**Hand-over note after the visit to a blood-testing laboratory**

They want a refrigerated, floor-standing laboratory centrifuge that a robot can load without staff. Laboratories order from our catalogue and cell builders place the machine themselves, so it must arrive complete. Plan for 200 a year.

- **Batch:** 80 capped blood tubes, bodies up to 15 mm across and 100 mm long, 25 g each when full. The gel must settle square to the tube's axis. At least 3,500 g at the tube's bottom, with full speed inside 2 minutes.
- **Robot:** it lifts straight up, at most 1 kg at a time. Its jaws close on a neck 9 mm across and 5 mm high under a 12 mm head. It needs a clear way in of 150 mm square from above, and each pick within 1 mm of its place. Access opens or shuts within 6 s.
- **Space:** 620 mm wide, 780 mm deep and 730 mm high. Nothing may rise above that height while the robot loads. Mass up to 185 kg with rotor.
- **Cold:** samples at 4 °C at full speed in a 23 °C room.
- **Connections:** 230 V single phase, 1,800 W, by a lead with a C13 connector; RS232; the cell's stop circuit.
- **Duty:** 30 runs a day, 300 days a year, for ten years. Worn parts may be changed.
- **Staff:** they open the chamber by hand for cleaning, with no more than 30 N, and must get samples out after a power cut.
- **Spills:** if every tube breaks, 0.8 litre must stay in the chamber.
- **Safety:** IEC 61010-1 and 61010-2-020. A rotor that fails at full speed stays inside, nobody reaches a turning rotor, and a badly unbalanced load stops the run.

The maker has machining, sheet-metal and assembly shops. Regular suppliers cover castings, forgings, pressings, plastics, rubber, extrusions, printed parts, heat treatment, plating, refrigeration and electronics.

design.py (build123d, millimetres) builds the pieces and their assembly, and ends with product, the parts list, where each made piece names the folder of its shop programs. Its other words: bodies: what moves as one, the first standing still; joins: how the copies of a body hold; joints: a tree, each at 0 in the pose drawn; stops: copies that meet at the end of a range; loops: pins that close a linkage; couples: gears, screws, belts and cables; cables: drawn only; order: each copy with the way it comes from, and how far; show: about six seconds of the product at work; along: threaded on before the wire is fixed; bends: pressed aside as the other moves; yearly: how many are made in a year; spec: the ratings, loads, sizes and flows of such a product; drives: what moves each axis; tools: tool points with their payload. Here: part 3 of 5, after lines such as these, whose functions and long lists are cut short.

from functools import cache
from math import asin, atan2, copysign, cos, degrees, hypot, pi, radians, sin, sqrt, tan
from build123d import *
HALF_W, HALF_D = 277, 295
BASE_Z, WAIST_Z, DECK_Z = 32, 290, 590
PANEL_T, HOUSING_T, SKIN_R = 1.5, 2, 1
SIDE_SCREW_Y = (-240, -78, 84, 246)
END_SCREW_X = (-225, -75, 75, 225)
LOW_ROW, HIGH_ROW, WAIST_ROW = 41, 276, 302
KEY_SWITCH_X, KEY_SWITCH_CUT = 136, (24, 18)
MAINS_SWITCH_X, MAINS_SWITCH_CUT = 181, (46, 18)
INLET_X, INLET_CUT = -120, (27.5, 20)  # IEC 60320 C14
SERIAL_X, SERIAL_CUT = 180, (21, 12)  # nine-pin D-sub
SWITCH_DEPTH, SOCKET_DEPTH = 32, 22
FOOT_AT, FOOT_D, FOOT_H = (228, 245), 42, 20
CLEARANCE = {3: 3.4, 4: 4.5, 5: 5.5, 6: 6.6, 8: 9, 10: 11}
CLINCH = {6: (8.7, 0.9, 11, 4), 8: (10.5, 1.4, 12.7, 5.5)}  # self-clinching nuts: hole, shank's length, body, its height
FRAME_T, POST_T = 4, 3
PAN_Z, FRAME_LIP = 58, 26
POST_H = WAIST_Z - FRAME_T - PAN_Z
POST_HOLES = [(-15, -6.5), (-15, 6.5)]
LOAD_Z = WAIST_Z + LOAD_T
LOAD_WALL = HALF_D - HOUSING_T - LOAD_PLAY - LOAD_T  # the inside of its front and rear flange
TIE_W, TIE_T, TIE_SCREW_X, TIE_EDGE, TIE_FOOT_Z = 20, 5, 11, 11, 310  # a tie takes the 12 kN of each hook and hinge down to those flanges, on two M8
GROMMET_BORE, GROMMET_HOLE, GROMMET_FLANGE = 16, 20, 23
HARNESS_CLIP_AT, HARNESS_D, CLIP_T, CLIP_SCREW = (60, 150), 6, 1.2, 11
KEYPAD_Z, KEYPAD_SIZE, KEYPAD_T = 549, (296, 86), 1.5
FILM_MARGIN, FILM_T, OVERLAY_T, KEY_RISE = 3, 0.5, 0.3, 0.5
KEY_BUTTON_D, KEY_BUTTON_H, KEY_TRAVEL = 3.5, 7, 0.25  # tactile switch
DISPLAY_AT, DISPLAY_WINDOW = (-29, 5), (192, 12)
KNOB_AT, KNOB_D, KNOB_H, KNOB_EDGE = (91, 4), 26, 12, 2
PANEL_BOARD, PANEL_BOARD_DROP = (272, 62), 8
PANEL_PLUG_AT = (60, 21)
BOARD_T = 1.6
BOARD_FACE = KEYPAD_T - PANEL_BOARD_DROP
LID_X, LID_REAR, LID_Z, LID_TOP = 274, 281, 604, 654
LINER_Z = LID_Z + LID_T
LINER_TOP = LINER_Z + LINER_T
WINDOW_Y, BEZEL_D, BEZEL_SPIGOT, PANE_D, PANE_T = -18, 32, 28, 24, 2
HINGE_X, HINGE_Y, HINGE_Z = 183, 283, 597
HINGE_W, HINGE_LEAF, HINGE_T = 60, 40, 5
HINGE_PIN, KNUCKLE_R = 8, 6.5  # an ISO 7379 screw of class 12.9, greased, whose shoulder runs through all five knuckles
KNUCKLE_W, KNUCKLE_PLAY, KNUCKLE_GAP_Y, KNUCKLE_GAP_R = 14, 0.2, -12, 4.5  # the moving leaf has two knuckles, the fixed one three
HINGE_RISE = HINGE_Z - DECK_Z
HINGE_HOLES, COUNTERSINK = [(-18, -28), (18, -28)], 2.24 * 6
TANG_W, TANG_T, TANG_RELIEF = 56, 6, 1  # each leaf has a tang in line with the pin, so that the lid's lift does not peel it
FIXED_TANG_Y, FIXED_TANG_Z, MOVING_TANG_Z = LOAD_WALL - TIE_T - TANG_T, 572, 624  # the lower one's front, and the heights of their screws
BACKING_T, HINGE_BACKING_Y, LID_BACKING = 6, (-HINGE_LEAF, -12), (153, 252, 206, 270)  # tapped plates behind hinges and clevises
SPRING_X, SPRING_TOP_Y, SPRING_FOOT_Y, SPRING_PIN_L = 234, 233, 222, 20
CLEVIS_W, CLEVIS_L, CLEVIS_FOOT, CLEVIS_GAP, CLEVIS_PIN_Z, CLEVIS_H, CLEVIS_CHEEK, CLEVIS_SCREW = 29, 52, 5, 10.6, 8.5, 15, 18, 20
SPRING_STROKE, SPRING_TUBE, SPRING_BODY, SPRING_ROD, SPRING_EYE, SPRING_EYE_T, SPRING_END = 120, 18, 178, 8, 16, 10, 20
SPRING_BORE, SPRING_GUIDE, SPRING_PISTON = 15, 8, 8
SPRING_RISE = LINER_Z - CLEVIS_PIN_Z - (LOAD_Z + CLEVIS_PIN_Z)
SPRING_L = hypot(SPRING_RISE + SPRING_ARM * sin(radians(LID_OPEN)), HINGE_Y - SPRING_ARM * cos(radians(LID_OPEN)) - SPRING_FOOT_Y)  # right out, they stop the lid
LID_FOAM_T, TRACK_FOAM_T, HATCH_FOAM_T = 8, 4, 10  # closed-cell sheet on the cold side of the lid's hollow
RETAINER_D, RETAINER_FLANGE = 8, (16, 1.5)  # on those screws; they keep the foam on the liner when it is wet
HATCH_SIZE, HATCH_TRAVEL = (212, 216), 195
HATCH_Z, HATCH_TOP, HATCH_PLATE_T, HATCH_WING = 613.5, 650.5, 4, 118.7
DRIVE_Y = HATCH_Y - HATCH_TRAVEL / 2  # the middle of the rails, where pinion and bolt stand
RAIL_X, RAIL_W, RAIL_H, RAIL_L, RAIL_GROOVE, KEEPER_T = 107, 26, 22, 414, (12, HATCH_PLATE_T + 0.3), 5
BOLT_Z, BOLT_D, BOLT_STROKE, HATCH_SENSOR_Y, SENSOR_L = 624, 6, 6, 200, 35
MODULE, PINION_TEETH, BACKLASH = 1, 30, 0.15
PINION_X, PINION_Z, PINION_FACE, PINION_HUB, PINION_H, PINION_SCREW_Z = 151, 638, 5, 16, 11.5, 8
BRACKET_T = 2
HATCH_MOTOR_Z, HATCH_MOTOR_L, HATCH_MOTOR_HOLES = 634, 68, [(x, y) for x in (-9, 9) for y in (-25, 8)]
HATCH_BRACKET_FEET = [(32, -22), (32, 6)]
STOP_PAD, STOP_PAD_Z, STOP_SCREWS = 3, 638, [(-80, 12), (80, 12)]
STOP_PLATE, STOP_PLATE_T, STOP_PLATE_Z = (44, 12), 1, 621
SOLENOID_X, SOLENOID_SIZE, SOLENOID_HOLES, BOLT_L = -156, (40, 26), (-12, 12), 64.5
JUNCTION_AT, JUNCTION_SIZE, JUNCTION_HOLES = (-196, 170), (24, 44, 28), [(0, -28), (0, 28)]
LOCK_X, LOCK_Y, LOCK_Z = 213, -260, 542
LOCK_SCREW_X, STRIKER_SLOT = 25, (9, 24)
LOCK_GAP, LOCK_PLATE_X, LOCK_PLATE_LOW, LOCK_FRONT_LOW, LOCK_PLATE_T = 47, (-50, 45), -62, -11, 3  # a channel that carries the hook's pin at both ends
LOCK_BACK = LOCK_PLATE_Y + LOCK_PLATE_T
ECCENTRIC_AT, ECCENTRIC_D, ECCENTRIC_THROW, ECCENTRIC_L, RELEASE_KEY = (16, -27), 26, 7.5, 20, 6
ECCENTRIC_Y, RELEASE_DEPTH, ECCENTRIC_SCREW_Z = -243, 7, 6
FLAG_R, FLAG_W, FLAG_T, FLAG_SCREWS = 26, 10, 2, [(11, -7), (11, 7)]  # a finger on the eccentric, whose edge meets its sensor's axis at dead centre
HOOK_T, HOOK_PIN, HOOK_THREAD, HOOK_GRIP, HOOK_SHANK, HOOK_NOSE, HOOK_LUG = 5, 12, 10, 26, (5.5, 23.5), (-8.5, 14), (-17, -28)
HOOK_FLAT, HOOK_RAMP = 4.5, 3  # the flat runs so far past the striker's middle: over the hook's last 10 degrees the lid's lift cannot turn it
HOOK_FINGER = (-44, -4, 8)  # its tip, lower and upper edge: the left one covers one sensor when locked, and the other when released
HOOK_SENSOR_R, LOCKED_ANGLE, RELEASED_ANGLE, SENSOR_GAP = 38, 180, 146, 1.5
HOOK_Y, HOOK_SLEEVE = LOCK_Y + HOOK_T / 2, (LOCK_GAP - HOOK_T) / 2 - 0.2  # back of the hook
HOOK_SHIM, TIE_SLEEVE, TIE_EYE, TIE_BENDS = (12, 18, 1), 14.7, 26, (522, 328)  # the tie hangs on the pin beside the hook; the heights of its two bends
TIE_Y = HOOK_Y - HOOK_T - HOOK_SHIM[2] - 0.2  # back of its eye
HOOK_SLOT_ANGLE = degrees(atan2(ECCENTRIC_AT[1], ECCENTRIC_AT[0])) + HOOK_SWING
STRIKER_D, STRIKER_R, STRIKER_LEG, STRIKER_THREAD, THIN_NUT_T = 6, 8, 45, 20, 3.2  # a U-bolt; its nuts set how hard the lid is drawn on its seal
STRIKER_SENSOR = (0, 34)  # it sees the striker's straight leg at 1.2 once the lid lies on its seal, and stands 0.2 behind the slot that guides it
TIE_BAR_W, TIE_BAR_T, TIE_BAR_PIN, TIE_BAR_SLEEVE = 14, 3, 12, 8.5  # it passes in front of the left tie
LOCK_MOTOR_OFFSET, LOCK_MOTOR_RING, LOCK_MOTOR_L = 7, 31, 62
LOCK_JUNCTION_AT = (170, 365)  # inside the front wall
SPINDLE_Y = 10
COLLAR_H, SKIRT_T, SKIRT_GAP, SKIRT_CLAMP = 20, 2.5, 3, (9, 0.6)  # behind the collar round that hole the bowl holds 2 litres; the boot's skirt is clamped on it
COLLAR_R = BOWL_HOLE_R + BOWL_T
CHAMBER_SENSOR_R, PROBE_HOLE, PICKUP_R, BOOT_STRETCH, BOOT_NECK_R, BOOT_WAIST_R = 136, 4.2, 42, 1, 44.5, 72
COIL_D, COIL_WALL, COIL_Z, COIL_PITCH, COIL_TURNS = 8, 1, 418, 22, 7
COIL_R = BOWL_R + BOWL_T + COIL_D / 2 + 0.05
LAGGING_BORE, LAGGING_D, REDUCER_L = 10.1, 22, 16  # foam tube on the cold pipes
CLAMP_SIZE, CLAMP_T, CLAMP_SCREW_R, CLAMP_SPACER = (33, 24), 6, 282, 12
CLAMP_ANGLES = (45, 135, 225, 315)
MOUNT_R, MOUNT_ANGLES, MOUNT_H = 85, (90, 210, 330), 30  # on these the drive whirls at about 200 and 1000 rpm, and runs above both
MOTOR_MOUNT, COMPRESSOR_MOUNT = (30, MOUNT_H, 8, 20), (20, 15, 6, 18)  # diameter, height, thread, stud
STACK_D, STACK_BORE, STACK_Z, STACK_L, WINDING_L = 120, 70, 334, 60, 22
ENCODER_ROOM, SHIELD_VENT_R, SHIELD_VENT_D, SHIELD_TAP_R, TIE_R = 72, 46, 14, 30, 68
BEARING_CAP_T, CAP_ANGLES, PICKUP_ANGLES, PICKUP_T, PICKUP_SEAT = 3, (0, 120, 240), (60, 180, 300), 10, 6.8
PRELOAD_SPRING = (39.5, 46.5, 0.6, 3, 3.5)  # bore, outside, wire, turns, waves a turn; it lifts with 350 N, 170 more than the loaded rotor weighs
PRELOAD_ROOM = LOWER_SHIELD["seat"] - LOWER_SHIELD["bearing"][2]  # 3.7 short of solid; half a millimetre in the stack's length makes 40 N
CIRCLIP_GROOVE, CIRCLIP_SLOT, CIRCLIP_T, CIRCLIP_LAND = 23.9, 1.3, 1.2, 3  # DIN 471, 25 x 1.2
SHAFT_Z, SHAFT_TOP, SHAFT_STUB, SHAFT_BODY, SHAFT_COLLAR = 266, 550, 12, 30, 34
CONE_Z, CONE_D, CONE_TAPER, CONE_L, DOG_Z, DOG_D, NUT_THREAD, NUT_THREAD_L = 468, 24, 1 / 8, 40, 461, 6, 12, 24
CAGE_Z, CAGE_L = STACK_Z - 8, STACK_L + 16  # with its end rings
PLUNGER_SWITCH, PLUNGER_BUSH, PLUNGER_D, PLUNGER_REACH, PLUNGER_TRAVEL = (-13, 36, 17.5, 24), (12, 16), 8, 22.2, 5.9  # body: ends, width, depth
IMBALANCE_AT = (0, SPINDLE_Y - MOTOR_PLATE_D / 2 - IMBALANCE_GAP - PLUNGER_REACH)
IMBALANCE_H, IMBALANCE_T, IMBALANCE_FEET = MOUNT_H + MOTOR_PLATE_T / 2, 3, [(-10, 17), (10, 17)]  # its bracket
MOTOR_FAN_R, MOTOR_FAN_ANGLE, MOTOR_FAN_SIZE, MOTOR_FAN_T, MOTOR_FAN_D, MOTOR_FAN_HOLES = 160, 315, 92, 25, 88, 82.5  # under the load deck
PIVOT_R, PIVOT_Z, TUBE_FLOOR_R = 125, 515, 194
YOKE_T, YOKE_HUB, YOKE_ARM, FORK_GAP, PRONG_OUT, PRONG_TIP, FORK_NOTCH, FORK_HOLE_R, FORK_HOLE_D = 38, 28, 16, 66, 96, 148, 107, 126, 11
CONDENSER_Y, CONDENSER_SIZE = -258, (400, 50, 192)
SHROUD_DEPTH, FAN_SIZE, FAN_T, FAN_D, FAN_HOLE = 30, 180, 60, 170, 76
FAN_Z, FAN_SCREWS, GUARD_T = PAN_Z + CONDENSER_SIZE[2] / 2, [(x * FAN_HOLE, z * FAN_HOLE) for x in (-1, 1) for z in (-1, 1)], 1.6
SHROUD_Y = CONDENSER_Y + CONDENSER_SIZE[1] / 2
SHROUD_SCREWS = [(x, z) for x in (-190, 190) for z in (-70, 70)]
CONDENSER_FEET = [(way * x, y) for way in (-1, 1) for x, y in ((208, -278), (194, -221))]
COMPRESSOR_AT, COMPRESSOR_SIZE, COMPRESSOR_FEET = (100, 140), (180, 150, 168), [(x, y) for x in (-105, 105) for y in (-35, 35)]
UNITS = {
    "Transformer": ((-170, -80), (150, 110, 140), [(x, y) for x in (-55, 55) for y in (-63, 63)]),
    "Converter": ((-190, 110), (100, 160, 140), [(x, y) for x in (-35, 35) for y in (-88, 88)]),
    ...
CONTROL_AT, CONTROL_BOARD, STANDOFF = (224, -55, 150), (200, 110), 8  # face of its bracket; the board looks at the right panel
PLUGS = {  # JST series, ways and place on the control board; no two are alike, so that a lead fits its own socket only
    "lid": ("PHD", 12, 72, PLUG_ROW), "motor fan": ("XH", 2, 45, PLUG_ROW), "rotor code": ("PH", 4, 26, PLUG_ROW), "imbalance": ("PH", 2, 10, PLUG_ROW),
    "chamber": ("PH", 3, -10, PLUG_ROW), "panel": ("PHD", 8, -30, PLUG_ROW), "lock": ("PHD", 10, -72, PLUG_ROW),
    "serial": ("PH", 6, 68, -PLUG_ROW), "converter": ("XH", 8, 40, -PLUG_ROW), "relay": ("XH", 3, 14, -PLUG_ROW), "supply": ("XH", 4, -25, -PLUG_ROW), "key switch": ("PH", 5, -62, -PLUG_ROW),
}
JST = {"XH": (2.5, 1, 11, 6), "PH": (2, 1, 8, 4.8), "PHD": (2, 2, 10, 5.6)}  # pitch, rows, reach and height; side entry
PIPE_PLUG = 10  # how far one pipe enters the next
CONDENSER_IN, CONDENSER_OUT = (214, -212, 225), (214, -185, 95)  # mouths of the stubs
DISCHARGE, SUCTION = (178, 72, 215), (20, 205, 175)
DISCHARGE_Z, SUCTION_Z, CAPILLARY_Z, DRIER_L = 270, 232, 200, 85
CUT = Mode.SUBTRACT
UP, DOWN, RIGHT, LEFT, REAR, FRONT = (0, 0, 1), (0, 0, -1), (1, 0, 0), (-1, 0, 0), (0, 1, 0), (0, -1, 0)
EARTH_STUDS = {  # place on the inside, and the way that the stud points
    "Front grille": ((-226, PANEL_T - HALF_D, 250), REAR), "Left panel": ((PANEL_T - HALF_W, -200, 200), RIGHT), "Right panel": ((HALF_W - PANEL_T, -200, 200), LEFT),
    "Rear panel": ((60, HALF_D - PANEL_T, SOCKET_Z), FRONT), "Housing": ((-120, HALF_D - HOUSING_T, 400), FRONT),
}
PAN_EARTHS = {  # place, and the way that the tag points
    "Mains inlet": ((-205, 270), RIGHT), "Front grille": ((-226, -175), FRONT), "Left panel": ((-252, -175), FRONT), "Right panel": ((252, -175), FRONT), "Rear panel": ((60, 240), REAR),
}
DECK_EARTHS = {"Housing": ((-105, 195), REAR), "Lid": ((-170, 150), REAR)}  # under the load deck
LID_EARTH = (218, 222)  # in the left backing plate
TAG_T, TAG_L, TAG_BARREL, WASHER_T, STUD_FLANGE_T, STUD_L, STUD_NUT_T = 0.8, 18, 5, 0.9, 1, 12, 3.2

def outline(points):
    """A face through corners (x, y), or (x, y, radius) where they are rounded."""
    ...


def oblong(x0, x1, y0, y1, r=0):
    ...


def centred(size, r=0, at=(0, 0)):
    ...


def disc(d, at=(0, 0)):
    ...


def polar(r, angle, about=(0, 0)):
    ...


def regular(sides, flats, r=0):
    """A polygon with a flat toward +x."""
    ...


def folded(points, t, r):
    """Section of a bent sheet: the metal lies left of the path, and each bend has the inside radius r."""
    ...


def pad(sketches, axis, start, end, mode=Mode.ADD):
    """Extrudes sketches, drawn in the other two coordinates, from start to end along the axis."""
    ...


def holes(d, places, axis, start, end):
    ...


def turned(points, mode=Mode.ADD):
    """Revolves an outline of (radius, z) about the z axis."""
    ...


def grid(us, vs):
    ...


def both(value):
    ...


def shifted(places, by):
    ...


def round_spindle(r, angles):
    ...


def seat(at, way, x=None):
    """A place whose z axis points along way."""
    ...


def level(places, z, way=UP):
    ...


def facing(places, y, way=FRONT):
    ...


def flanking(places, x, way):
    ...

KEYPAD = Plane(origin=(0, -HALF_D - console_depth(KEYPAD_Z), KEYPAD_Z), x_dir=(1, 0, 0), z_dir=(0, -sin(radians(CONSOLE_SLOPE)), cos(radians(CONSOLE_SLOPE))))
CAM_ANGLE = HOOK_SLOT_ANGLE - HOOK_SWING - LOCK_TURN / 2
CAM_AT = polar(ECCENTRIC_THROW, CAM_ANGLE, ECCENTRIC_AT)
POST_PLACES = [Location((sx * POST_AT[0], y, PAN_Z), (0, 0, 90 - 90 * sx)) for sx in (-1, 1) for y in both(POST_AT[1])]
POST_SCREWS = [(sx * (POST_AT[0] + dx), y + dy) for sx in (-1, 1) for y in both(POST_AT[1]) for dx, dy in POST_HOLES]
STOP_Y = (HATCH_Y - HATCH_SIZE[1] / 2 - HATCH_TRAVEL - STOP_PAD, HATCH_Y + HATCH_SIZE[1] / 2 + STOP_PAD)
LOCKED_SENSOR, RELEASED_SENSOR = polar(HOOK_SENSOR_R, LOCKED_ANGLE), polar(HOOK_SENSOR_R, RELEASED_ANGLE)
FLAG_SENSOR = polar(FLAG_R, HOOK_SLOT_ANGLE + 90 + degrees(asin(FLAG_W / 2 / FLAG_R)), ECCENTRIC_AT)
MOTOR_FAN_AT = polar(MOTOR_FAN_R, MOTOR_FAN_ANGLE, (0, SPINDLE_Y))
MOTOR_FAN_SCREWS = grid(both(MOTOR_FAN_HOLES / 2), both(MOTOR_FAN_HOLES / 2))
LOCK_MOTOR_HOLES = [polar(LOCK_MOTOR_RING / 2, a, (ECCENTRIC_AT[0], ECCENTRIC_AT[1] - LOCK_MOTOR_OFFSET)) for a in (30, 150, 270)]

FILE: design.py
def make_hatch_motor_bracket():
    """The pinion's axis is z; the foot stands on z = 0."""
    high = HATCH_MOTOR_Z - LINER_TOP
    with BuildPart() as bracket:
        pad(folded([(-15, high), (21, high), (21, 0), (40, 0)], BRACKET_T, BRACKET_T), "Y", -32, 16)
        holes(11, [(0, 0)], "Z", high, high + BRACKET_T)
        holes(CLEARANCE[3], HATCH_MOTOR_HOLES, "Z", high, high + BRACKET_T)
        pad([centred((CLEARANCE[3] + 2, CLEARANCE[3]), CLEARANCE[3] / 2, at) for at in HATCH_BRACKET_FEET], "Z", 0, BRACKET_T, CUT)  # slots set the mesh
    return bracket.part


def make_hatch_stop():
    """The face with the rubber pad lies at y = 0."""
    with BuildPart() as stop:
        pad(folded([(0, HATCH_TOP - LINER_TOP), (0, 0), (19, 0)], BRACKET_T, BRACKET_T), "X", *both(RAIL_X - 2))
        holes(CLEARANCE[3], STOP_SCREWS, "Z", 0, BRACKET_T)
        holes(3, [(0, STOP_PLATE_Z - LINER_TOP)], "Y", 0, BRACKET_T)
    return stop.part

def make_stop_plate():
    with BuildPart() as plate:
        pad(centred(STOP_PLATE, 1), "Z", 0, STOP_PLATE_T)
        holes(CLEARANCE[3], [(0, 0)], "Z", 0, STOP_PLATE_T)
    return plate.part


def countersunk(places, face, way):
    """For ISO 10642 M6, its head flush with the face at that z."""
    with Locations(*[seat((*at, face), (0, 0, way)) for at in places]):
        CounterSinkHole(CLEARANCE[6] / 2, COUNTERSINK / 2, HINGE_T, counter_sink_angle=90)


def knuckle(base):
    """A knuckle's section (y, z) about the pin, from its leaf at z = base."""
    far = -KNUCKLE_R if base > 0 else KNUCKLE_R
    return outline([(-KNUCKLE_R, base), (KNUCKLE_R, base), (KNUCKLE_R, far, KNUCKLE_R), (-KNUCKLE_R, far, KNUCKLE_R)])


def tang_plan(front):
    """Of a tang whose front lies at the product's y = front."""
    return oblong(*both(TANG_W / 2), front - HINGE_Y, front - HINGE_Y + TANG_T)


def tang(front, screws_z, plan):
    """It stands on the leaf's back and ends past its screws; it is relieved where the other leaf's knuckle turns."""
    way = copysign(1, screws_z - HINGE_Z)
    back, screws = way * HINGE_RISE, screws_z - HINGE_Z
    pad((tang_plan(front) & plan).faces(), "Z", back, back + way * TANG_RELIEF)
    pad(tang_plan(front), "Z", back + way * TANG_RELIEF, screws + way * TIE_EDGE)
    holes(CLEARANCE[8], grid(both(TIE_SCREW_X), [screws]), "Y", *both(KNUCKLE_R))


def knuckle_gap(x, play):
    """Corners of the room for the other leaf's knuckle at x, from right to left."""
    left, right = (x + side for side in both(KNUCKLE_W / 2 + play))
    return [(right, KNUCKLE_R), (right, KNUCKLE_GAP_Y, KNUCKLE_GAP_R), (left, KNUCKLE_GAP_Y, KNUCKLE_GAP_R), (left, KNUCKLE_R)]


def fixed_leaf_corners():
    half = HINGE_W / 2
    return [(-half, -HINGE_LEAF), (half, -HINGE_LEAF), (half, KNUCKLE_R), *knuckle_gap(KNUCKLE_W, KNUCKLE_PLAY), *knuckle_gap(-KNUCKLE_W, KNUCKLE_PLAY), (-half, KNUCKLE_R)]


def make_fixed_leaf():
    """The pin's axis is x."""
    low, plan = -HINGE_RISE, outline(fixed_leaf_corners())
    with BuildPart() as leaf:
        pad(plan, "Z", low, low + HINGE_T)
        pad(knuckle(low), "X", *both(HINGE_W / 2))
        pad(plan, "Z", low, KNUCKLE_R, Mode.INTERSECT)
        tang(FIXED_TANG_Y, FIXED_TANG_Z, plan)
        countersunk(HINGE_HOLES, low + HINGE_T, 1)
        holes(HINGE_PIN + 0.05, [(0, 0)], "X", *both(HINGE_W / 2))
    return leaf.part


def moving_leaf_corners():
    half, outer = HINGE_W / 2, 1.5 * KNUCKLE_W
    return [(-half, -HINGE_LEAF), (half, -HINGE_LEAF), (half, KNUCKLE_GAP_Y), (outer, KNUCKLE_GAP_Y, KNUCKLE_GAP_R), (outer, KNUCKLE_R), *knuckle_gap(0, 0),
            (-outer, KNUCKLE_R), (-outer, KNUCKLE_GAP_Y, KNUCKLE_GAP_R), (-half, KNUCKLE_GAP_Y)]


def make_moving_leaf():
    plan = outline(moving_leaf_corners())
    with BuildPart() as leaf:
        pad(plan, "Z", HINGE_RISE - HINGE_T, HINGE_RISE)
        pad(knuckle(HINGE_RISE), "X", *both(HINGE_W / 2))
        pad(plan, "Z", -KNUCKLE_R, HINGE_RISE, Mode.INTERSECT)
        tang(LID_REAR, MOVING_TANG_Z, plan)
        countersunk(HINGE_HOLES, HINGE_RISE - HINGE_T, -1)
        holes(HINGE_PIN + 0.05, [(0, 0)], "X", *both(HINGE_W / 2))
    return leaf.part


def tie_end(z, way):
    """Corners (x, z) of the right half of a tie's end, whose screws lie at z; the bar leaves it toward way."""
    half = TIE_SCREW_X + TIE_EDGE
    return [(half, z - way * TIE_EDGE, 5), (half, z + way * 8, 5), (TIE_W / 2, z + way * 14, 5)]


def symmetric(right):
    return outline(right + [(-x, *rest) for x, *rest in right[::-1]])


def make_hinge_tie():  # from the fixed leaf's tang to the load deck's rear flange
    with BuildPart() as tie:
        pad(symmetric(tie_end(TIE_FOOT_Z, 1) + tie_end(FIXED_TANG_Z, -1)[::-1]), "Y", -TIE_T, 0)
        holes(8, grid(both(TIE_SCREW_X), (TIE_FOOT_Z, FIXED_TANG_Z)), "Y", -TIE_T, 0)
    return tie.part


def clevis_plan():
    return centred((CLEVIS_W, CLEVIS_L), 3)


def clevis_slot():
    return centred((CLEVIS_GAP, CLEVIS_CHEEK + 8), 4.5)


def make_clevis():
    """It takes an eye of a gas spring; the pin comes from +x."""
    with BuildPart() as clevis:
        pad(clevis_plan(), "Z", 0, CLEVIS_FOOT)
        pad(centred((CLEVIS_W, CLEVIS_CHEEK)), "Z", CLEVIS_FOOT, CLEVIS_H)
        pad(clevis_slot(), "Z", 0, CLEVIS_H, CUT)
        holes(5, grid([0], both(CLEVIS_SCREW)), "Z", 0, CLEVIS_FOOT)
        holes(8.05, [(0, CLEVIS_PIN_Z)], "X", 0, CLEVIS_W)
        holes(6, [(0, CLEVIS_PIN_Z)], "X", -CLEVIS_W, 0)
    return clevis.part


# ---------------------------------------------------------------- lid lock
def make_striker():
    """The middle of its bow lies at the origin, and the legs stand up."""
    with BuildPart() as striker:
        with BuildLine(Plane.YZ) as path:
            Line((-STRIKER_R, STRIKER_LEG), (-STRIKER_R, 0))
            CenterArc((0, 0), STRIKER_R, 180, 180)
            Line((STRIKER_R, 0), (STRIKER_R, STRIKER_LEG))
        sweep(Plane.XY.offset(STRIKER_LEG) * disc(STRIKER_D, (0, -STRIKER_R)), path.wire())
    return striker.part


def make_lock_plate():
    """The hook's pivot is the y axis; the inside of the rear wall lies at y = 0."""
    top, middle, t = DECK_Z - HOUSING_T - LOCK_Z, -LOCK_GAP / 2, LOCK_PLATE_T
    front = -LOCK_GAP - t
    with BuildPart() as plate:
        pad(folded([(t, LOCK_PLATE_LOW), (t, top), (front, top), (front, LOCK_FRONT_LOW)], t, t), "X", *LOCK_PLATE_X)
        pad(centred(STRIKER_SLOT, STRIKER_SLOT[0] / 4, (0, middle)), "Z", top - t, top, CUT)
        holes(5, grid(both(LOCK_SCREW_X), [middle]), "Z", top - t, top)
        holes(HOOK_PIN + 0.05, [(0, 0)], "Y", front, middle)
        for d, places in ((HOOK_THREAD + 0.1, [(0, 0)]), (8, [LOCKED_SENSOR, RELEASED_SENSOR, STRIKER_SENSOR, FLAG_SENSOR]), (12.5, [ECCENTRIC_AT]), (CLEARANCE[3], LOCK_MOTOR_HOLES)):
            holes(d, places, "Y", 0, t)
    return plate.part


def make_lock_tie():  # from the hook's pin to the load deck's front flange
    (high, low), eye, foot = TIE_BENDS, TIE_Y - TIE_T, -LOAD_WALL
    top = LOCK_Z + TIE_EYE / 2
    head = [(TIE_W / 2, high + 3, 3), (TIE_EYE / 2, high + 8, 3), (TIE_EYE / 2, top, TIE_EYE / 2)]
    with BuildPart() as tie:
        pad(folded([(eye, top), (eye, high), (foot, low), (foot, TIE_FOOT_Z - TIE_EDGE)], TIE_T, 2 * TIE_T), "X", *both(TIE_SCREW_X + TIE_EDGE))
        pad(symmetric(tie_end(TIE_FOOT_Z, 1) + head), "Y", foot, TIE_Y, Mode.INTERSECT)
        holes(HOOK_PIN + 0.5, [(0, LOCK_Z)], "Y", eye, TIE_Y)
        holes(8, grid(both(TIE_SCREW_X), [TIE_FOOT_Z]), "Y", foot, foot + TIE_T)
    return tie.part


def make_hook():
    """Flat, about its pivot, as it lies at dead centre. The ramp at its nose draws the striker down; the near end of its slot is the eccentric's stop."""
    def along(s, across):
        return polar(across, HOOK_SLOT_ANGLE + 90, polar(s, HOOK_SLOT_ANGLE))

    (throat, back), (nose, high), (finger, low, top) = HOOK_SHANK, HOOK_NOSE, HOOK_FINGER
    slot, grip, reach = ECCENTRIC_D / 2 + 0.15, HOOK_GRIP + 0.03, hypot(*ECCENTRIC_AT)
    near, far, side = hypot(*CAM_AT) - ECCENTRIC_D / 2, reach + ECCENTRIC_THROW + slot + 0.5, slot + 7
    with BuildPart() as hook:
        pad(outline([(*along(far + 6, -side), 18), (*along(far + 6, side), 18), (back, 4, 10), (back, grip + high, 10), (nose, grip + high, 2), (nose, grip + HOOK_RAMP, 1), (-HOOK_FLAT, grip),
                     (throat, grip, 2), (throat, top + 3, 4), (-10, top + 3, 5), (-16, top, 5), (finger, top, 1), (finger, low, 1), (-25, low, 5), (-25, -37, 8), (*along(28, -side), 6)]), "Z", 0, HOOK_T)
        pad(outline([(*along(s, n), slot) for s, n in ((near, -slot), (far, -slot), (far, slot), (near, slot))]), "Z", 0, HOOK_T, CUT)
        holes(HOOK_PIN + 0.1, [(0, 0)], "Z", 0, HOOK_T)
        holes(5, [HOOK_LUG], "Z", 0, HOOK_T)
    return hook.part


def make_eccentric():
    """The motor's shaft is the z axis, the throw points along +x."""
    with BuildPart() as eccentric:
        pad(disc(ECCENTRIC_D, (ECCENTRIC_THROW, 0)), "Z", 0, ECCENTRIC_L)
        chamfer(eccentric.edges().filter_by(GeomType.CIRCLE), 0.5)
        holes(6, [(0, 0)], "Z", 0, ECCENTRIC_L)
        pad(regular(6, RELEASE_KEY + 0.1), "Z", ECCENTRIC_L - RELEASE_DEPTH, ECCENTRIC_L, CUT)  # for the release key
        holes(4, [(0, ECCENTRIC_SCREW_Z)], "X", 0, ECCENTRIC_D)  # M4 set screw
        holes(3, FLAG_SCREWS, "Z", 0, 7)
    return eccentric.part


def make_lock_flag():
    """It lies on the eccentric's rear face, and points along the throw."""
    root, tip = FLAG_SCREWS[1][0], FLAG_R + 5
    half = [(root - 4, 11, 3), (root + 4, 11, 3), (root + 7, FLAG_W / 2, 3), (tip, FLAG_W / 2, 1)]
    with BuildPart() as flag:
        pad(outline([(x, -y, r) for x, y, r in half] + half[::-1]), "Z", -FLAG_T, 0)
        holes(3.2, FLAG_SCREWS, "Z", -FLAG_T, 0)
    return flag.part


def make_tie_bar():
    with BuildPart() as bar:
        pad(centred((2 * LOCK_X + TIE_BAR_W, TIE_BAR_W), TIE_BAR_W / 2), "Z", 0, TIE_BAR_T)
        holes(6.25, grid(both(LOCK_X), [0]), "Z", 0, TIE_BAR_T)
    return bar.part


# ---------------------------------------------------------------- standard parts
HEX_KEY = {3: 2, 4: 2.5, 5: 3, 6: 4, 8: 5}
BUTTON_HEAD = {3: (5.7, 1.65), 4: (7.6, 2.2), 5: (9.5, 2.75), 6: (10.5, 3.3), 8: (14, 4.4)}
CAP_HEAD = {3: 5.5, 4: 7, 5: 8.5, 6: 10, 8: 13}
LOCK_NUT = {6: (10, 5.2, 7), 8: (13, 6.8, 9.2), 10: (16, 8.4, 11.4)}  # across flats, height of the hexagon, height in all
SHOULDER_SCREW = {6: (10, 4.5, 5, 9.5), 8: (13, 5.5, 6, 11), 12: (18, 8, HOOK_THREAD, 16)}  # head, its height, thread, its length


def shank(d, length):
    return [(0, -length), (0.38 * d, -length), (d / 2, 0.12 * d - length)]


def socket_screw(profile, key, top, depth):
    with BuildPart() as screw:
        turned(profile + [(0, top)])
        pad(regular(6, key), "Z", top - depth, top, CUT)
    return screw.part


@cache
def button_screw(d, length):
    across, high = BUTTON_HEAD[d]
    return socket_screw(shank(d, length) + [(d / 2, 0), (across / 2, 0), (across / 2, 0.15 * high), (0.36 * across, high, 0.25 * across)], HEX_KEY[d], high, 0.6 * high)


@cache
def flanged_screw(d, length):
    across, high = BUTTON_HEAD[d]
    flange = [(d / 2, 0), (1.175 * d, 0), (1.175 * d, 0.2 * d), (0.46 * across, 0.2 * d), (0.33 * across, high, 0.2 * across)]
    return socket_screw(shank(d, length) + flange, HEX_KEY[d], high, 0.6 * high)


@cache
def cap_screw(d, length):
    r = CAP_HEAD[d] / 2
    return socket_screw(shank(d, length) + [(d / 2, 0), (r, 0), (r, 0.9 * d), (r - 0.1 * d, d)], 0.8 * d, d, 0.55 * d)


@cache
def countersunk_screw(d, length):
    return socket_screw(shank(d, length) + [(d / 2, -0.62 * d), (1.12 * d, 0)], HEX_KEY[d], 0, 0.4 * d)


@cache
def set_screw(d, length):
    return socket_screw(shank(d, length) + [(d / 2, 0)], d / 2, 0, 0.6 * d)


@cache
def shoulder_screw(d, length):
    across, high, thread, more = SHOULDER_SCREW[d]
    r = d / 2 - 0.015
    return socket_screw(shank(thread, length + more) + [(thread / 2, -length), (r, -length), (r, 0), (across / 2, 0), (across / 2, high)], d / 2, high, 0.6 * high)


@cache
def ring(bore, outside, height, z=0):
    with BuildPart() as part:
        turned([(bore / 2, z), (outside / 2, z), (outside / 2, z + height), (bore / 2, z + height)])
    return part.part


@cache
def rod(d, length, z=0):
    with BuildPart() as part:
        pad(disc(d), "Z", z, z + length)
    return part.part


def hexagon_nut(d, flats, height):
    with BuildPart() as nut:
        pad(regular(6, flats), "Z", 0, height)
        holes(d, [(0, 0)], "Z", 0, height)
    return nut.part


@cache
def lock_nut(d):
    flats, hexagon, height = LOCK_NUT[d]
    with BuildPart() as nut:
        add(hexagon_nut(d, flats, hexagon))
        turned([(d / 2, hexagon), (0.47 * flats, hexagon), (0.4 * flats, height), (d / 2, height)])
    return nut.part


def make_earth_stud():
    with BuildPart() as stud:
        turned([(0, 0), (2.75, 0), (2.75, STUD_FLANGE_T), (2, STUD_FLANGE_T), (2, STUD_L - 0.4), (1.6, STUD_L), (0, STUD_L)])
    return stud.part


def make_harness_clip():
    """The cable runs along y."""
    middle = HARNESS_D / 2 + CLIP_T
    with BuildPart() as clip:
        pad([disc(2 * middle, (0, middle)), oblong(0, CLIP_SCREW + 5, 0, 2 * CLIP_T)], "Y", -5, 5)
        holes(HARNESS_D, [(0, middle)], "Y", -5, 5)
        holes(4.4, [(CLIP_SCREW, 0)], "Z", 0, 2 * CLIP_T)
    return clip.part


def make_foam_retainer():
    with BuildPart() as retainer:
        add(ring(4, RETAINER_D, LID_FOAM_T))
        add(ring(4, *RETAINER_FLANGE, LID_FOAM_T))
    return retainer.part


def make_lock_washer():
    with BuildPart() as washer:
        add(ring(4.6, 7.6, WASHER_T))
        with Locations(Location((3.8, 0, WASHER_T / 2), (30, 0, 0))):
            Box(3.8, 0.28, 3.6, mode=CUT)
    return washer.part


@cache
def clinch_nut(d):
    hole, shank_l, body, height = CLINCH[d]
    with BuildPart() as nut:
        turned([(d / 2, -shank_l), (hole / 2, -shank_l), (hole / 2, 0), (body / 2, 0), (body / 2, height), (d / 2, height)])
    return nut.part


def make_circlip():
    """Sprung into its groove; the ring thins toward the lugs."""
    inner, width, lug, gap = CIRCLIP_GROOVE / 2, 3, 4.4, 4.2
    with BuildPart() as clip:
        pad([disc(2 * inner + 1.6 * width, (0, 0.2 * width)), oblong(*both(gap / 2 + 4), -inner - lug, 0)], "Z", 0, CIRCLIP_T)
        pad(disc(2 * (inner + lug)), "Z", 0, CIRCLIP_T, Mode.INTERSECT)
        pad([disc(CIRCLIP_GROOVE), oblong(*both(gap / 2), -2 * inner, 0)], "Z", 0, CIRCLIP_T, CUT)
        holes(2, grid(both(gap / 2 + 2), [-inner - 1.8]), "Z", 0, CIRCLIP_T)  # for the pliers
    return clip.part


def make_foot():
    with BuildPart() as foot:
        turned([(0, 0), (FOOT_D / 2, 0, 3), (FOOT_D / 2, FOOT_H - 6, 3), (9, FOOT_H), (5, FOOT_H), (5, 72), (0, 72)])
    return foot.part


@cache
def grommet(t):
    """A snap bushing; the panel lies from z = 0 to t, between its two fingers and its head."""
    bore, body, flange = GROMMET_BORE / 2, GROMMET_HOLE / 2 - 0.1, GROMMET_FLANGE / 2
    with BuildPart() as part:
        turned([(bore, -4, 0.8), (body, -4, 0.5), (body, t), (flange, t), (flange, t + 1.6, 0.8), (bore, t + 1.6, 1)])
        pad([outline([(s * (body - 0.5), 0), (s * (body + 0.6), 0), (s * (body - 0.5), -3.5)]) for s in (-1, 1)], "Y", -2, 2)
    return part.part


def make_boot_tie():
    r = BOOT_NECK_R - 0.2
    with BuildPart() as tie:
        turned([(r, -2.4), (r + 1.3, -2.4), (r + 1.3, 2.4), (r, 2.4)])
        pad(oblong(r + 0.3, r + 5.6, -4, 4), "Z", -3.95, 3.95)
    return tie.part


def make_skirt_clamp():  # drawn 0.5 into the rubber
    (width, t), r = SKIRT_CLAMP, COLLAR_R + SKIRT_T - 0.5
    with BuildPart() as clamp:
        turned([(r, -width / 2), (r + t, -width / 2), (r + t, width / 2), (r, width / 2)])
        pad(disc(9, (r + 4.7, 0)), "Y", -7, 7)  # the worm's housing
        pad(Pos(r + 4.7, 0) * regular(6, 7), "Y", -13, -7)
    return clamp.part


def make_stop_pad():
    with BuildPart() as part:
        turned([(0, 0), (5, 0), (4.2, -STOP_PAD), (0, -STOP_PAD)])
    return part.part


def mount_parts(d, height, thread, stud):
    """A rubber buffer: the plate with the stud, the rubber, and the plate with the nut."""
    r, nut = d / 2, thread / 2 + 1.5
    profiles = ([(0, -stud), (thread / 2, -stud), (thread / 2, 0), (r, 0), (r, 2), (0, 2)],
                [(0, 2), (r, 2), (r - 0.5, height / 2), (r, height - 2), (nut, height - 2), (nut, height - thread - 1), (0, height - thread - 1)],
                [(thread / 2, height), (thread / 2, height - thread - 1), (nut, height - thread - 1), (nut, height - 2), (r, height - 2), (r, height)])
    parts = []
    for profile in profiles:
        with BuildPart() as part:
            turned(profile)
        parts.append(part.part)
    return parts


# ---------------------------------------------------------------- bought units
def stub(at, low, outside, bore):
    """An upright pipe end whose mouth lies at the point; the next pipe stops on a step inside."""
    pad(disc(outside, at[:2]), "Z", low - outside / 2, at[2])
    holes(bore, [at[:2]], "Z", at[2] - PIPE_PLUG, at[2])
    holes(bore - 2, [at[:2]], "Z", low, at[2])


def make_compressor():
    (x, y), (w, d, h), low = COMPRESSOR_AT, COMPRESSOR_SIZE, PAN_Z + 8
    foot = PAN_Z + COMPRESSOR_MOUNT[1]
    with BuildPart() as compressor:
        pad(centred((w, d), 70, (x, y)), "Z", low, low + h)
        fillet(compressor.faces().filter_by(Plane.XY).edges(), 45)
        pad(centred((w + 5, d + 5), 72.5, (x, y)), "Z", low + 100, low + 112)  # welded seam of the pot
        pad(centred((240, 104), 14, (x, y)), "Z", foot, foot + 2)
        holes(CLEARANCE[6], shifted(COMPRESSOR_FEET, (x, y)), "Z", foot, foot + 2)
        pad(centred((50, 40), 4, (x - 20, y - d / 2 - 8)), "Z", low + 40, low + 90)  # starter box
        pad(disc(8, (DISCHARGE[0], low + 70)), "Y", DISCHARGE[1], y)
        pad(disc(8, (SUCTION[0], low + 70)), "Y", y, SUCTION[1])
        pad(disc(6, (x + 20, low + 80)), "Y", y, y + d / 2 + 40)  # process tube, brazed shut after charging
        stub(DISCHARGE, low + 70, 9, 6.1)
        stub(SUCTION, low + 70, 13, 10.1)
    return compressor.part


def make_condenser():
    w, d, h = CONDENSER_SIZE
    front, top = CONDENSER_Y - d / 2, PAN_Z + h
    with BuildPart() as condenser:
        pad([centred((1, d), at=(x, CONDENSER_Y)) for x in range(-175, 176, 7)], "Z", PAN_Z + 3, top - 2)  # fins
        pad([oblong(s * (w / 2 - 20), s * w / 2, front, front + d) for s in (-1, 1)], "Z", PAN_Z, top)
        pad([oblong(s * (w / 2 - 15), s * (w / 2 + 15), front, front + d + 20) for s in (-1, 1)], "Z", PAN_Z, PAN_Z + 2)
        pad([disc(9.5, (CONDENSER_Y + dy, FAN_Z + dz)) for dy in (-8, 8) for dz in range(-75, 76, 30)], "X", *both(w / 2 + 9))
        for mouth, low, bore in ((CONDENSER_IN, FAN_Z + 45, 6.1), (CONDENSER_OUT, FAN_Z - 75, 6.1)):
            pad(disc(9.5, (CONDENSER_Y + 8, low)), "X", w / 2, mouth[0] + 5)
            pad(disc(8, (mouth[0], low)), "Y", CONDENSER_Y + 8, mouth[1])
            stub(mouth, low, 9, bore)
        holes(CLEARANCE[4], CONDENSER_FEET, "Z", PAN_Z, PAN_Z + 2)
        holes(4, shifted(SHROUD_SCREWS, (0, FAN_Z)), "Y", SHROUD_Y - 10, SHROUD_Y)
    return condenser.part


def make_drier():
    with BuildPart() as drier:
        turned([(2, 0), (3, 0), (3, 14), (9.5, 24), (9.5, DRIER_L - 24), (2.5, DRIER_L - 14), (2.5, DRIER_L), (1.05, DRIER_L), (1.05, DRIER_L - PIPE_PLUG),
                (0.6, DRIER_L - PIPE_PLUG), (0.6, DRIER_L - 16), (8.5, DRIER_L - 25), (8.5, 25), (2, 15)])
    return drier.part


def make_reducer():
    bore = COIL_D / 2 + 0.05
    with BuildPart() as reducer:
        turned([(1.05, -REDUCER_L), (2.5, -REDUCER_L), (2.5, -8), (bore + 0.8, -2), (bore + 0.8, 8), (bore, 8), (bore, 0), (bore - 0.8, 0), (0.6, -8), (1.05, -8)])
    return reducer.part


def make_fan_frame():
    with BuildPart() as frame:
        pad(centred((FAN_SIZE, FAN_SIZE), 8), "Z", 0, FAN_T)
        holes(FAN_D + 2, [(0, 0)], "Z", 0, FAN_T)
        pad([centred((FAN_SIZE, 8)), centred((8, FAN_SIZE))], "Z", FAN_T - 5, FAN_T)
        pad(disc(76), "Z", FAN_T - 12, FAN_T)
        pad(disc(58), "Z", 12, FAN_T)  # stator
        holes(4, FAN_SCREWS, "Z", 0, 10)
        holes(4, FAN_SCREWS, "Z", FAN_T - 10, FAN_T)
    return frame.part


def make_fan_guard():  # square wires
    with BuildPart() as guard:
        for r in range(38, 87, 8):
            turned([(r - 0.8, 0), (r + 0.8, 0), (r + 0.8, GUARD_T), (r - 0.8, GUARD_T)])
        pad([Rot(0, 0, angle) * centred((2 * hypot(FAN_HOLE, FAN_HOLE), 2)) for angle in both(45)] + [disc(9, at) for at in FAN_SCREWS], "Z", 0, GUARD_T)
        holes(CLEARANCE[4], FAN_SCREWS, "Z", 0, GUARD_T)
    return guard.part


def make_fan_wheel():
    with BuildPart() as wheel:
        with PolarLocations(58, 5), Locations(Location((0, 0, 26), (35, 0, 0))):
            Box(52, 56, 1.5)
        pad(disc(FAN_D - 2), "Z", 0, FAN_T, Mode.INTERSECT)
        pad(disc(76), "Z", 8, FAN_T - 13)
        holes(58.1, [(0, 0)], "Z", 11.9, FAN_T)
    return wheel.part


def make_motor_fan_frame():
    """It blows out of its face at z = 0."""
    with BuildPart() as frame:
        pad(centred([MOTOR_FAN_SIZE] * 2, 4), "Z", 0, MOTOR_FAN_T)
        holes(MOTOR_FAN_D, [(0, 0)], "Z", 0, MOTOR_FAN_T)
        pad([centred((MOTOR_FAN_SIZE, 3)), centred((3, MOTOR_FAN_SIZE)), disc(36)], "Z", 0, 3)
        pad(disc(26), "Z", 0, MOTOR_FAN_T - 4)  # stator
        holes(CLEARANCE[4], MOTOR_FAN_SCREWS, "Z", 0, MOTOR_FAN_T)
    return frame.part


def make_motor_fan_wheel():
    with BuildPart() as wheel:
        with PolarLocations(29, 7), Locations(Location((0, 0, 14), (40, 0, 0))):
            Box(28, 22, 1.2)
        pad(disc(MOTOR_FAN_D - 3), "Z", 0, MOTOR_FAN_T, Mode.INTERSECT)
        pad(disc(36), "Z", 4, MOTOR_FAN_T - 1.5)
        holes(26.1, [(0, 0)], "Z", 0, MOTOR_FAN_T - 3.9)
    return wheel.part


def make_unit(name):
    """An electrical unit with its fixing lugs, about the middle of its base."""
    _, (w, d, h), feet = UNITS[name]
    with BuildPart() as unit:
        if name == "Transformer":
            pad(centred((w, d - 40)), "Z", 0, h - 15)  # core
            pad(centred((w - 50, d), 15), "Z", 25, h - 40)  # windings
            pad(centred((w - 40, 24)), "Z", h - 15, h)  # terminals
            pad(centred((w - 20, d)), "Z", 0, 2)
        else:
            pad(centred((w, d), 2), "Z", 0, h)
        if name == "Converter":
            pad([centred((5, 20), at=(y, 16)) for y in range(-40, 41, 10)], "Y", *both(d / 2), CUT)  # heat sink
        if name == "Terminal block":
            pad([centred((w, 1), at=(0, y)) for y in range(-20, 21, 10)], "Z", h - 8, h, CUT)
        pad([centred((18, 18), 3, at) for at in feet], "Z", 0, 2)
        holes(CLEARANCE[4], feet, "Z", 0, 2)
    return unit.part


def snap_in(cut, depth, bezel):
    """A body that snaps into a panel's cut-out; the panel's face lies at z = 0."""
    w, h = cut[0] - 0.2, cut[1] - 0.2
    pad(centred((w + 4.2, h + 4.2), 1), "Z", 0, bezel)
    pad(centred((w, h)), "Z", -depth, 0)
    pad([outline([(s * w / 2, -PANEL_T), (s * (w / 2 + 0.5), -PANEL_T), (s * w / 2, -8)]) for s in (-1, 1)], "Y", -3, 3)


def make_mains_switch():
    with BuildPart() as switch:
        snap_in(MAINS_SWITCH_CUT, SWITCH_DEPTH, 2.5)
        pad(centred((30, 15)), "Z", -2, 2.5, CUT)
    return switch.part


def make_mains_rocker():
    with BuildPart() as rocker:
        pad(outline([(-14.8, -2), (14.8, -2), (14.8, 8), (0, 4), (-14.8, 3)]), "Y", *both(7.3))
    return rocker.part


def make_key_switch():
    with BuildPart() as switch:
        snap_in(KEY_SWITCH_CUT, SWITCH_DEPTH, 2.5)
        holes(14, [(0, 0)], "Z", -10, 2.5)
    return switch.part


def make_key_barrel():
    with BuildPart() as barrel:
        pad(disc(13.9), "Z", -10, 5)
        pad(centred((1.5, 8)), "Z", -5, 5, CUT)
    return barrel.part


def make_mains_inlet():  # IEC 60320 C14
    with BuildPart() as inlet:
        snap_in(INLET_CUT, SOCKET_DEPTH, 3)
        pad(outline([(-12.2, -8.2), (12.2, -8.2), (12.2, 3.5), (7.5, 8.2), (-7.5, 8.2), (-12.2, 3.5)]), "Z", -14, 3, CUT)
        pad([centred((2, 4), at=at) for at in ((-7, -2), (7, -2), (0, 2))], "Z", -14, -1)
    return inlet.part


def make_serial_socket():  # nine-pin D-sub
    with BuildPart() as socket:
        snap_in(SERIAL_CUT, SOCKET_DEPTH, 1)
        pad(outline([(-7.3, -4, 2), (7.3, -4, 2), (8.7, 4, 2), (-8.7, 4, 2)]), "Z", 1, 7)
    return socket.part


def make_earth_tag():
    with BuildPart() as tag:
        pad(oblong(-4, TAG_L - 2, -4, 4, 3.9), "Z", 0, TAG_T)
        pad(disc(TAG_BARREL, (0, TAG_BARREL / 2)), "X", 8, TAG_L)
        holes(4.3, [(0, 0)], "Z", 0, TAG_T)
    return tag.part


@cache
def plug(name):
    """A keyed socket with its plug; the pins stand about the x axis and the lead leaves toward +y."""
    series, ways = PLUGS[name][:2]
    pitch, rows, reach, height = JST[series]
    half = ways / rows * pitch / 2
    with BuildPart() as part:
        pad(oblong(*both(half + 1.2), -2.3, reach - 2), "Z", 0, height)
        pad(oblong(*both(half), 0, reach), "Z", 0.8, height - 0.8)
    return part.part


def make_display():
    with BuildPart() as display:
        pad(centred((DISPLAY_WINDOW[0] + 8, DISPLAY_WINDOW[1] + 6)), "Z", 0, PANEL_BOARD_DROP - KEYPAD_T - 0.2)
        pad(centred([s - 0.6 for s in DISPLAY_WINDOW], 1), "Z", 0, PANEL_BOARD_DROP)
    return display.part


def make_key_contact():
    with BuildPart() as switch:
        pad(centred((6, 6)), "Z", 0, 3.5)
        pad([centred((9, 0.7), at=(0, y)) for y in both(2.25)], "Z", 0, 0.3)
        holes(KEY_BUTTON_D + 0.1, [(0, 0)], "Z", 2.2, 3.5)
    return switch.part


def make_knob_encoder():
    with BuildPart() as encoder:
        pad(centred((12, 12)), "Z", 0, 6.3)
        pad(disc(7), "Z", 0, 11.5)
        holes(6.03, [(0, 0)], "Z", 4, 11.5)
    return encoder.part


@cache
def flatted_shaft(start, end, flat):
    """A 6 mm shaft with its flat toward +x."""
    with BuildPart() as shaft:
        pad(disc(5.98), "Z", start, end)
        pad(oblong(2.5, 4, -4, 4), "Z", end - flat, end, CUT)
    return shaft.part


def make_stator():
    return ring(STACK_BORE, STACK_D, STACK_L)


def make_winding():
    with BuildPart() as winding:
        turned([(STACK_BORE / 2 + 3, 0), (STACK_D / 2 - 7, 0), (STACK_D / 2 - 7, WINDING_L, 7), (STACK_BORE / 2 + 3, WINDING_L, 7)])
    return winding.part


def make_cage():
    r, bore = STACK_BORE / 2 - 0.35, SHAFT_BODY / 2
    with BuildPart() as cage:
        turned([(bore, 0), (r - 2, 0), (r, 8), (r, CAGE_L - 8), (r - 2, CAGE_L), (bore, CAGE_L)])
    return cage.part


def bearing_rings(size):
    bore, outside, width = size["bearing"]
    split_d = bore + 0.32 * (outside - bore)
    return ring(bore, split_d, width), ring(split_d + 0.1, outside, width)


def make_preload_spring():
    """Flat wire wound in waves, crest on crest, as it is squeezed between the shield's lip at z = 0 and the lower bearing's outer ring."""
    bore, outside, t, turns, waves = PRELOAD_SPRING
    top, a_turn = PRELOAD_ROOM - t, round(2 * waves)
    last, rise = turns * a_turn, (top - t - 0.02) / (turns - 1) / a_turn
    marks = [(top if k > last - a_turn else k * rise) if k % 2 else (0 if k < a_turn else top - (last - k) * rise) for k in range(last + 1)]  # troughs and crests
    heights = [a + (b - a) * sin(pi * k / 8) ** 2 for a, b in zip(marks, marks[1:]) for k in range(4)] + [top]
    edges = [Edge.make_spline([(*polar(d / 2, 90 * k / a_turn), z) for k, z in enumerate(heights)]) for d in (bore, outside)]
    with BuildPart() as spring:
        add(Solid.extrude(Face.make_surface_from_curves(*edges), (0, 0, t)))
    return spring.part


def make_spindle_encoder():
    with BuildPart() as encoder:
        turned([(9.05, 0), (34, 0), (34, -2), (24, -2), (24, -22, 2), (0, -22), (0, -20.5), (9.05, -20.5)])
        holes(CLEARANCE[3], grid([0], both(SHIELD_TAP_R)), "Z", -2, 0)
    return encoder.part

def make_code_pickup():
    with BuildPart() as pickup:
        turned([(CONE_D / 2 + 0.5, 0), (PICKUP_R, 0), (PICKUP_R, PICKUP_T - 1), (PICKUP_R - 1, PICKUP_T), (CONE_D / 2 + 0.5, PICKUP_T)])  # a gap seal on the shaft
        pad(oblong(35.5, 38.5, -4, 4), "Z", -14, 0)  # lead outlet
        for d, floor in ((CLEARANCE[3], 0), (6, PICKUP_SEAT)):
            holes(d, [polar(SHIELD_TAP_R, a) for a in PICKUP_ANGLES], "Z", floor, PICKUP_T)
    return pickup.part


def make_chamber_sensor():  # its tip stands in the chamber's air
    with BuildPart() as sensor:
        turned([(0, -5), (4, -5), (4, 0), (2, 0), (2, 14, 1.5), (0, 14)])
    return sensor.part


def make_imbalance_switch():
    """Its bush stands on z = 0."""
    (x0, x1, width, depth), (bush, bush_l) = PLUNGER_SWITCH, PLUNGER_BUSH
    with BuildPart() as switch:
        pad(oblong(x0, x1, *both(width / 2), 1.5), "Z", -depth, 0)
        pad(disc(bush), "Z", 0, bush_l)
        holes(PLUNGER_D + 0.06, [(0, 0)], "Z", -PLUNGER_TRAVEL, bush_l)
    return switch.part


def make_hatch_motor():
    with BuildPart() as motor:
        pad(oblong(-16, 16, -31.5, 14.5, 2), "Z", -25, 0)
        pad(disc(24.4, (0, -12.5)), "Y", -62.5, -31)
        pad(centred((14, 6), 1, (0, -12.5)), "Y", -HATCH_MOTOR_L, -60)  # terminals
        pad(disc(10), "Z", 0, 0.8)
        holes(6.04, [(0, 0)], "Z", -12, 1)
        holes(3, HATCH_MOTOR_HOLES, "Z", -5, 0)
    return motor.part


def make_lock_motor():
    middle = (0, -LOCK_MOTOR_OFFSET)
    with BuildPart() as motor:
        pad(disc(37, middle), "Z", -26.5, 0)
        pad(disc(34.5, middle), "Z", -57, 0)
        pad(centred((24, 6), 1, middle), "Z", -LOCK_MOTOR_L, -50)  # terminals
        pad(disc(12), "Z", 0, 6)
        holes(6.04, [(0, 0)], "Z", -6, 6)
        holes(3, shifted(LOCK_MOTOR_HOLES, [-v for v in ECCENTRIC_AT]), "Z", -6, 0)
    return motor.part


def make_solenoid():
    axis = BOLT_Z - LINER_TOP
    with BuildPart() as solenoid:
        pad(centred(SOLENOID_SIZE), "Z", 0, axis + 13)
        holes(BOLT_D + 0.06, [(0, axis)], "X", -10 - BOLT_STROKE, SOLENOID_SIZE[0])
        holes(3, grid(SOLENOID_HOLES, [0]), "Z", 0, 7)
    return solenoid.part


def make_junction():
    with BuildPart() as junction:
        pad(centred(JUNCTION_SIZE, 2), "Z", 0, JUNCTION_SIZE[2])
        pad(centred((14, 68), 3), "Z", 0, 2)
        holes(CLEARANCE[3], JUNCTION_HOLES, "Z", 0, 2)
    return junction.part


def spring_eye(x, way):
    """A flat eye about the z axis at x, with its neck and round shoulder."""
    pad([disc(SPRING_EYE, (x, 0)), oblong(x, x + way * (SPRING_END - 3), *both(0.4 * SPRING_EYE))], "Z", *both(SPRING_EYE_T / 2))
    pad(disc(0.9 * SPRING_EYE), "X", x + way * (SPRING_END - 3), x + way * SPRING_END)
    holes(8.1, [(x, 0)], "Z", *both(SPRING_EYE_T / 2))


def make_spring_tube():
    """Its eye lies at the origin, and the rod leaves along x."""
    r, end, bore = SPRING_TUBE / 2, SPRING_END + SPRING_BODY, SPRING_ROD / 2 + 0.05
    with BuildPart() as tube:
        inside = [(end, bore), (end - SPRING_GUIDE, bore), (end - SPRING_GUIDE, SPRING_BORE / 2), (SPRING_END + 6, SPRING_BORE / 2), (SPRING_END + 6, 0)]
        revolve(outline([(SPRING_END, 0), (SPRING_END, r, 0.4 * r), (end, r, 0.2 * r), *inside]), Axis.X)
        spring_eye(0, 1)
    return tube.part


def make_spring_rod():
    """Drawn extended, its piston against the tube's guide."""
    guide = SPRING_END + SPRING_BODY - SPRING_GUIDE
    with BuildPart() as part:
        pad(disc(SPRING_BORE - 0.1), "X", guide - SPRING_PISTON, guide)
        pad(disc(SPRING_ROD), "X", guide, SPRING_L - SPRING_END)
        spring_eye(SPRING_L, -1)
    return part.part


# ---------------------------------------------------------------- places
def on_spindle(z, turn=(0, 0, 0)):
    return Location((0, SPINDLE_Y, z), turn)


def on_keypad(at, height, turn=(0, 0, 0)):
    return KEYPAD.location * Location((*at, height), turn)


def on_lock(x, at, y, turn=0):
    return seat((x + at[0], y, LOCK_Z + at[1]), FRONT) * Rot(0, 0, turn)


def side_screws(rows):
    return [place for s in (1, -1) for place in flanking(grid(SIDE_SCREW_Y, rows), s * HALF_W, (s, 0, 0))]


CONTROL = seat((CONTROL_AT[0] - BRACKET_T + STANDOFF, *CONTROL_AT[1:]), RIGHT, REAR)
PLUG_PLACES = {name: CONTROL * Location((u, v, BOARD_T), (0, 0, 0 if v > 0 else 180)) for name, (_, _, u, v) in PLUGS.items()}
PANEL_PLUG = on_keypad(PANEL_PLUG_AT, BOARD_FACE - BOARD_T, (0, 180, 90))
FEET = grid(both(FOOT_AT[0]), both(FOOT_AT[1]))
STUDS = {name: seat(at, way, DOWN) for name, (at, way) in EARTH_STUDS.items()}
STUD_TAGS = {name: stud * Pos(0, 0, STUD_FLANGE_T + STUD_NUT_T) for name, stud in STUDS.items()}
SCREW_TAGS = ({name: seat((*at, PAN_Z), UP, way) for name, (at, way) in PAN_EARTHS.items()} | {name: seat((*at, WAIST_Z), DOWN, way) for name, (at, way) in DECK_EARTHS.items()}
              | {"Lid backing": seat((-LID_EARTH[0], LID_EARTH[1], LINER_TOP + BACKING_T), UP, REAR)})
TAGS = [*SCREW_TAGS.values(), *STUD_TAGS.values()]
HARNESS_CLIP = seat((*HARNESS_CLIP_AT, WAIST_Z), DOWN, REAR)
IMBALANCE_SWITCH = seat((*IMBALANCE_AT, LOAD_Z + IMBALANCE_H), REAR)
FAN = seat((0, SHROUD_Y + SHROUD_DEPTH, FAN_Z), REAR)
MOTOR_FAN = seat((*MOTOR_FAN_AT, WAIST_Z), DOWN)
LOCK_JUNCTION = seat((LOCK_JUNCTION_AT[0], HOUSING_T - HALF_D, LOCK_JUNCTION_AT[1]), REAR, UP)
MOTOR_MOUNTS, COMPRESSOR_MOUNTS = level(round_spindle(MOUNT_R, MOUNT_ANGLES), LOAD_Z), level(shifted(COMPRESSOR_FEET, COMPRESSOR_AT), PAN_Z)
CLAMPS = [on_spindle(LOAD_Z, (0, 0, a)) * Pos(CLAMP_SCREW_R, 0, 0) for a in CLAMP_ANGLES]
BUCKET_ANGLES = (90, 180, 270, 0)  # the first stands under the hatch
BUCKETS = [on_spindle(PIVOT_Z, (0, 0, a)) * Pos(PIVOT_R, 0, 0) for a in BUCKET_ANGLES]
TRUNNIONS = [bucket * seat((0, s * FORK_GAP, 0), (0, -s, 0)) for bucket in BUCKETS for s in (-1, 1)]
HINGES = [Location((x, HINGE_Y, HINGE_Z)) for x in both(HINGE_X)]
HINGE_PINS = [hinge * seat((s * HINGE_W / 2, 0, 0), (s, 0, 0)) for s, hinge in zip((-1, 1), HINGES)]  # heads outward, where a driver reaches them
SPRING_WAY = Vector(0, SPRING_TOP_Y - SPRING_FOOT_Y, SPRING_RISE).normalized()
SPRING_TOPS = [(x, SPRING_TOP_Y, LINER_Z - CLEVIS_PIN_Z) for x in both(SPRING_X)]
SPRING_FEET = [(x, SPRING_FOOT_Y, LOAD_Z + CLEVIS_PIN_Z) for x in both(SPRING_X)]
CLEVISES = ([seat((x, SPRING_FOOT_Y, LOAD_Z), UP, (x / SPRING_X, 0, 0)) for x in both(SPRING_X)]
            + [seat((x, SPRING_TOP_Y, LINER_Z), DOWN, (x / SPRING_X, 0, 0)) for x in both(SPRING_X)])
STOPS = [Location((0, STOP_Y[0], LINER_TOP), (0, 0, 180)), Location((0, STOP_Y[1], LINER_TOP))]
STOP_PLATE_PLACE = STOPS[1] * seat((0, 0, STOP_PLATE_Z - LINER_TOP), FRONT)
PINION_TURN = -degrees((HATCH_TRAVEL / 2 % (pi * MODULE)) / (MODULE * PINION_TEETH / 2))
PINION = Location((PINION_X, DRIVE_Y, HATCH_MOTOR_Z), (0, 0, PINION_TURN))
LOCK_SHAFT = on_lock(LOCK_X, ECCENTRIC_AT, LOCK_BACK, CAM_ANGLE)
ECCENTRIC = LOCK_SHAFT * Pos(0, 0, LOCK_BACK - ECCENTRIC_Y)
KNOB = on_keypad(KNOB_AT, KEYPAD_T + FILM_T + 0.8, (0, 0, -90))
HATCH_SENSORS = grid([DRIVE_Y + y for y in both(HATCH_SENSOR_Y)], [BOLT_Z])
LOCK_PIVOTS = grid(both(LOCK_X), [LOCK_Z])
LOCK_SENSORS = [  # hook, place and face: left hook home, eccentric past dead centre, hooks released, lid down
    (-LOCK_X, LOCKED_SENSOR, HOOK_Y + SENSOR_GAP), (LOCK_X, FLAG_SENSOR, ECCENTRIC_Y + FLAG_T + SENSOR_GAP),
    (-LOCK_X, RELEASED_SENSOR, HOOK_Y + SENSOR_GAP), (LOCK_X, STRIKER_SENSOR, LOCK_Y + STRIKER_SLOT[1] / 2 + 0.2),
]
SENSORS = [on_lock(*sensor) for sensor in LOCK_SENSORS] + flanking(HATCH_SENSORS, -RAIL_X - 0.5, RIGHT)
SENSOR_NUTS = facing([(x + at[0], LOCK_Z + at[1]) for x, at, _ in LOCK_SENSORS], LOCK_BACK, REAR) + flanking(HATCH_SENSORS, -RAIL_X - RAIL_W, LEFT)
RAILS = [Location((x, DRIVE_Y, LINER_TOP), (0, 0, 180 * (x < 0))) for x in both(RAIL_X)]
POST_NUTS = [post * seat((*at, z), way) for post in POST_PLACES for z, way in ((POST_T, UP), (POST_H - POST_T, DOWN)) for at in POST_HOLES]
COIL_WAY = (2 * pi * COIL_R, 0, COIL_PITCH)
BEZELS = level([(0, WINDOW_Y)], LID_TOP) + level([(0, WINDOW_Y)], LINER_Z, DOWN)  # a blow from the chamber presses the inner one on the liner

# Every screw without a lock nut or lock washer goes in with medium-strength threadlocker, but for those of the covers.
FLANGED = "ISO 7380-2"
SCREWS = {  # standard, thread, length, places
    "Panel screw": (FLANGED, 4, 6, side_screws((LOW_ROW, HIGH_ROW)) + [place for way in (FRONT, REAR) for place in facing(grid(END_SCREW_X, (LOW_ROW, HIGH_ROW)), way[1] * HALF_D, way)]),
    "Waist screw": (FLANGED, 4, 6, side_screws([WAIST_ROW]) + facing(grid(END_SCREW_X, [WAIST_ROW]), HALF_D, REAR)),
    "Pan screw": ("ISO4762", 6, 12, level(POST_SCREWS, PAN_Z - FRAME_T, DOWN)),
    "Deck screw": ("ISO4762", 6, 16, level(POST_SCREWS, LOAD_Z)),
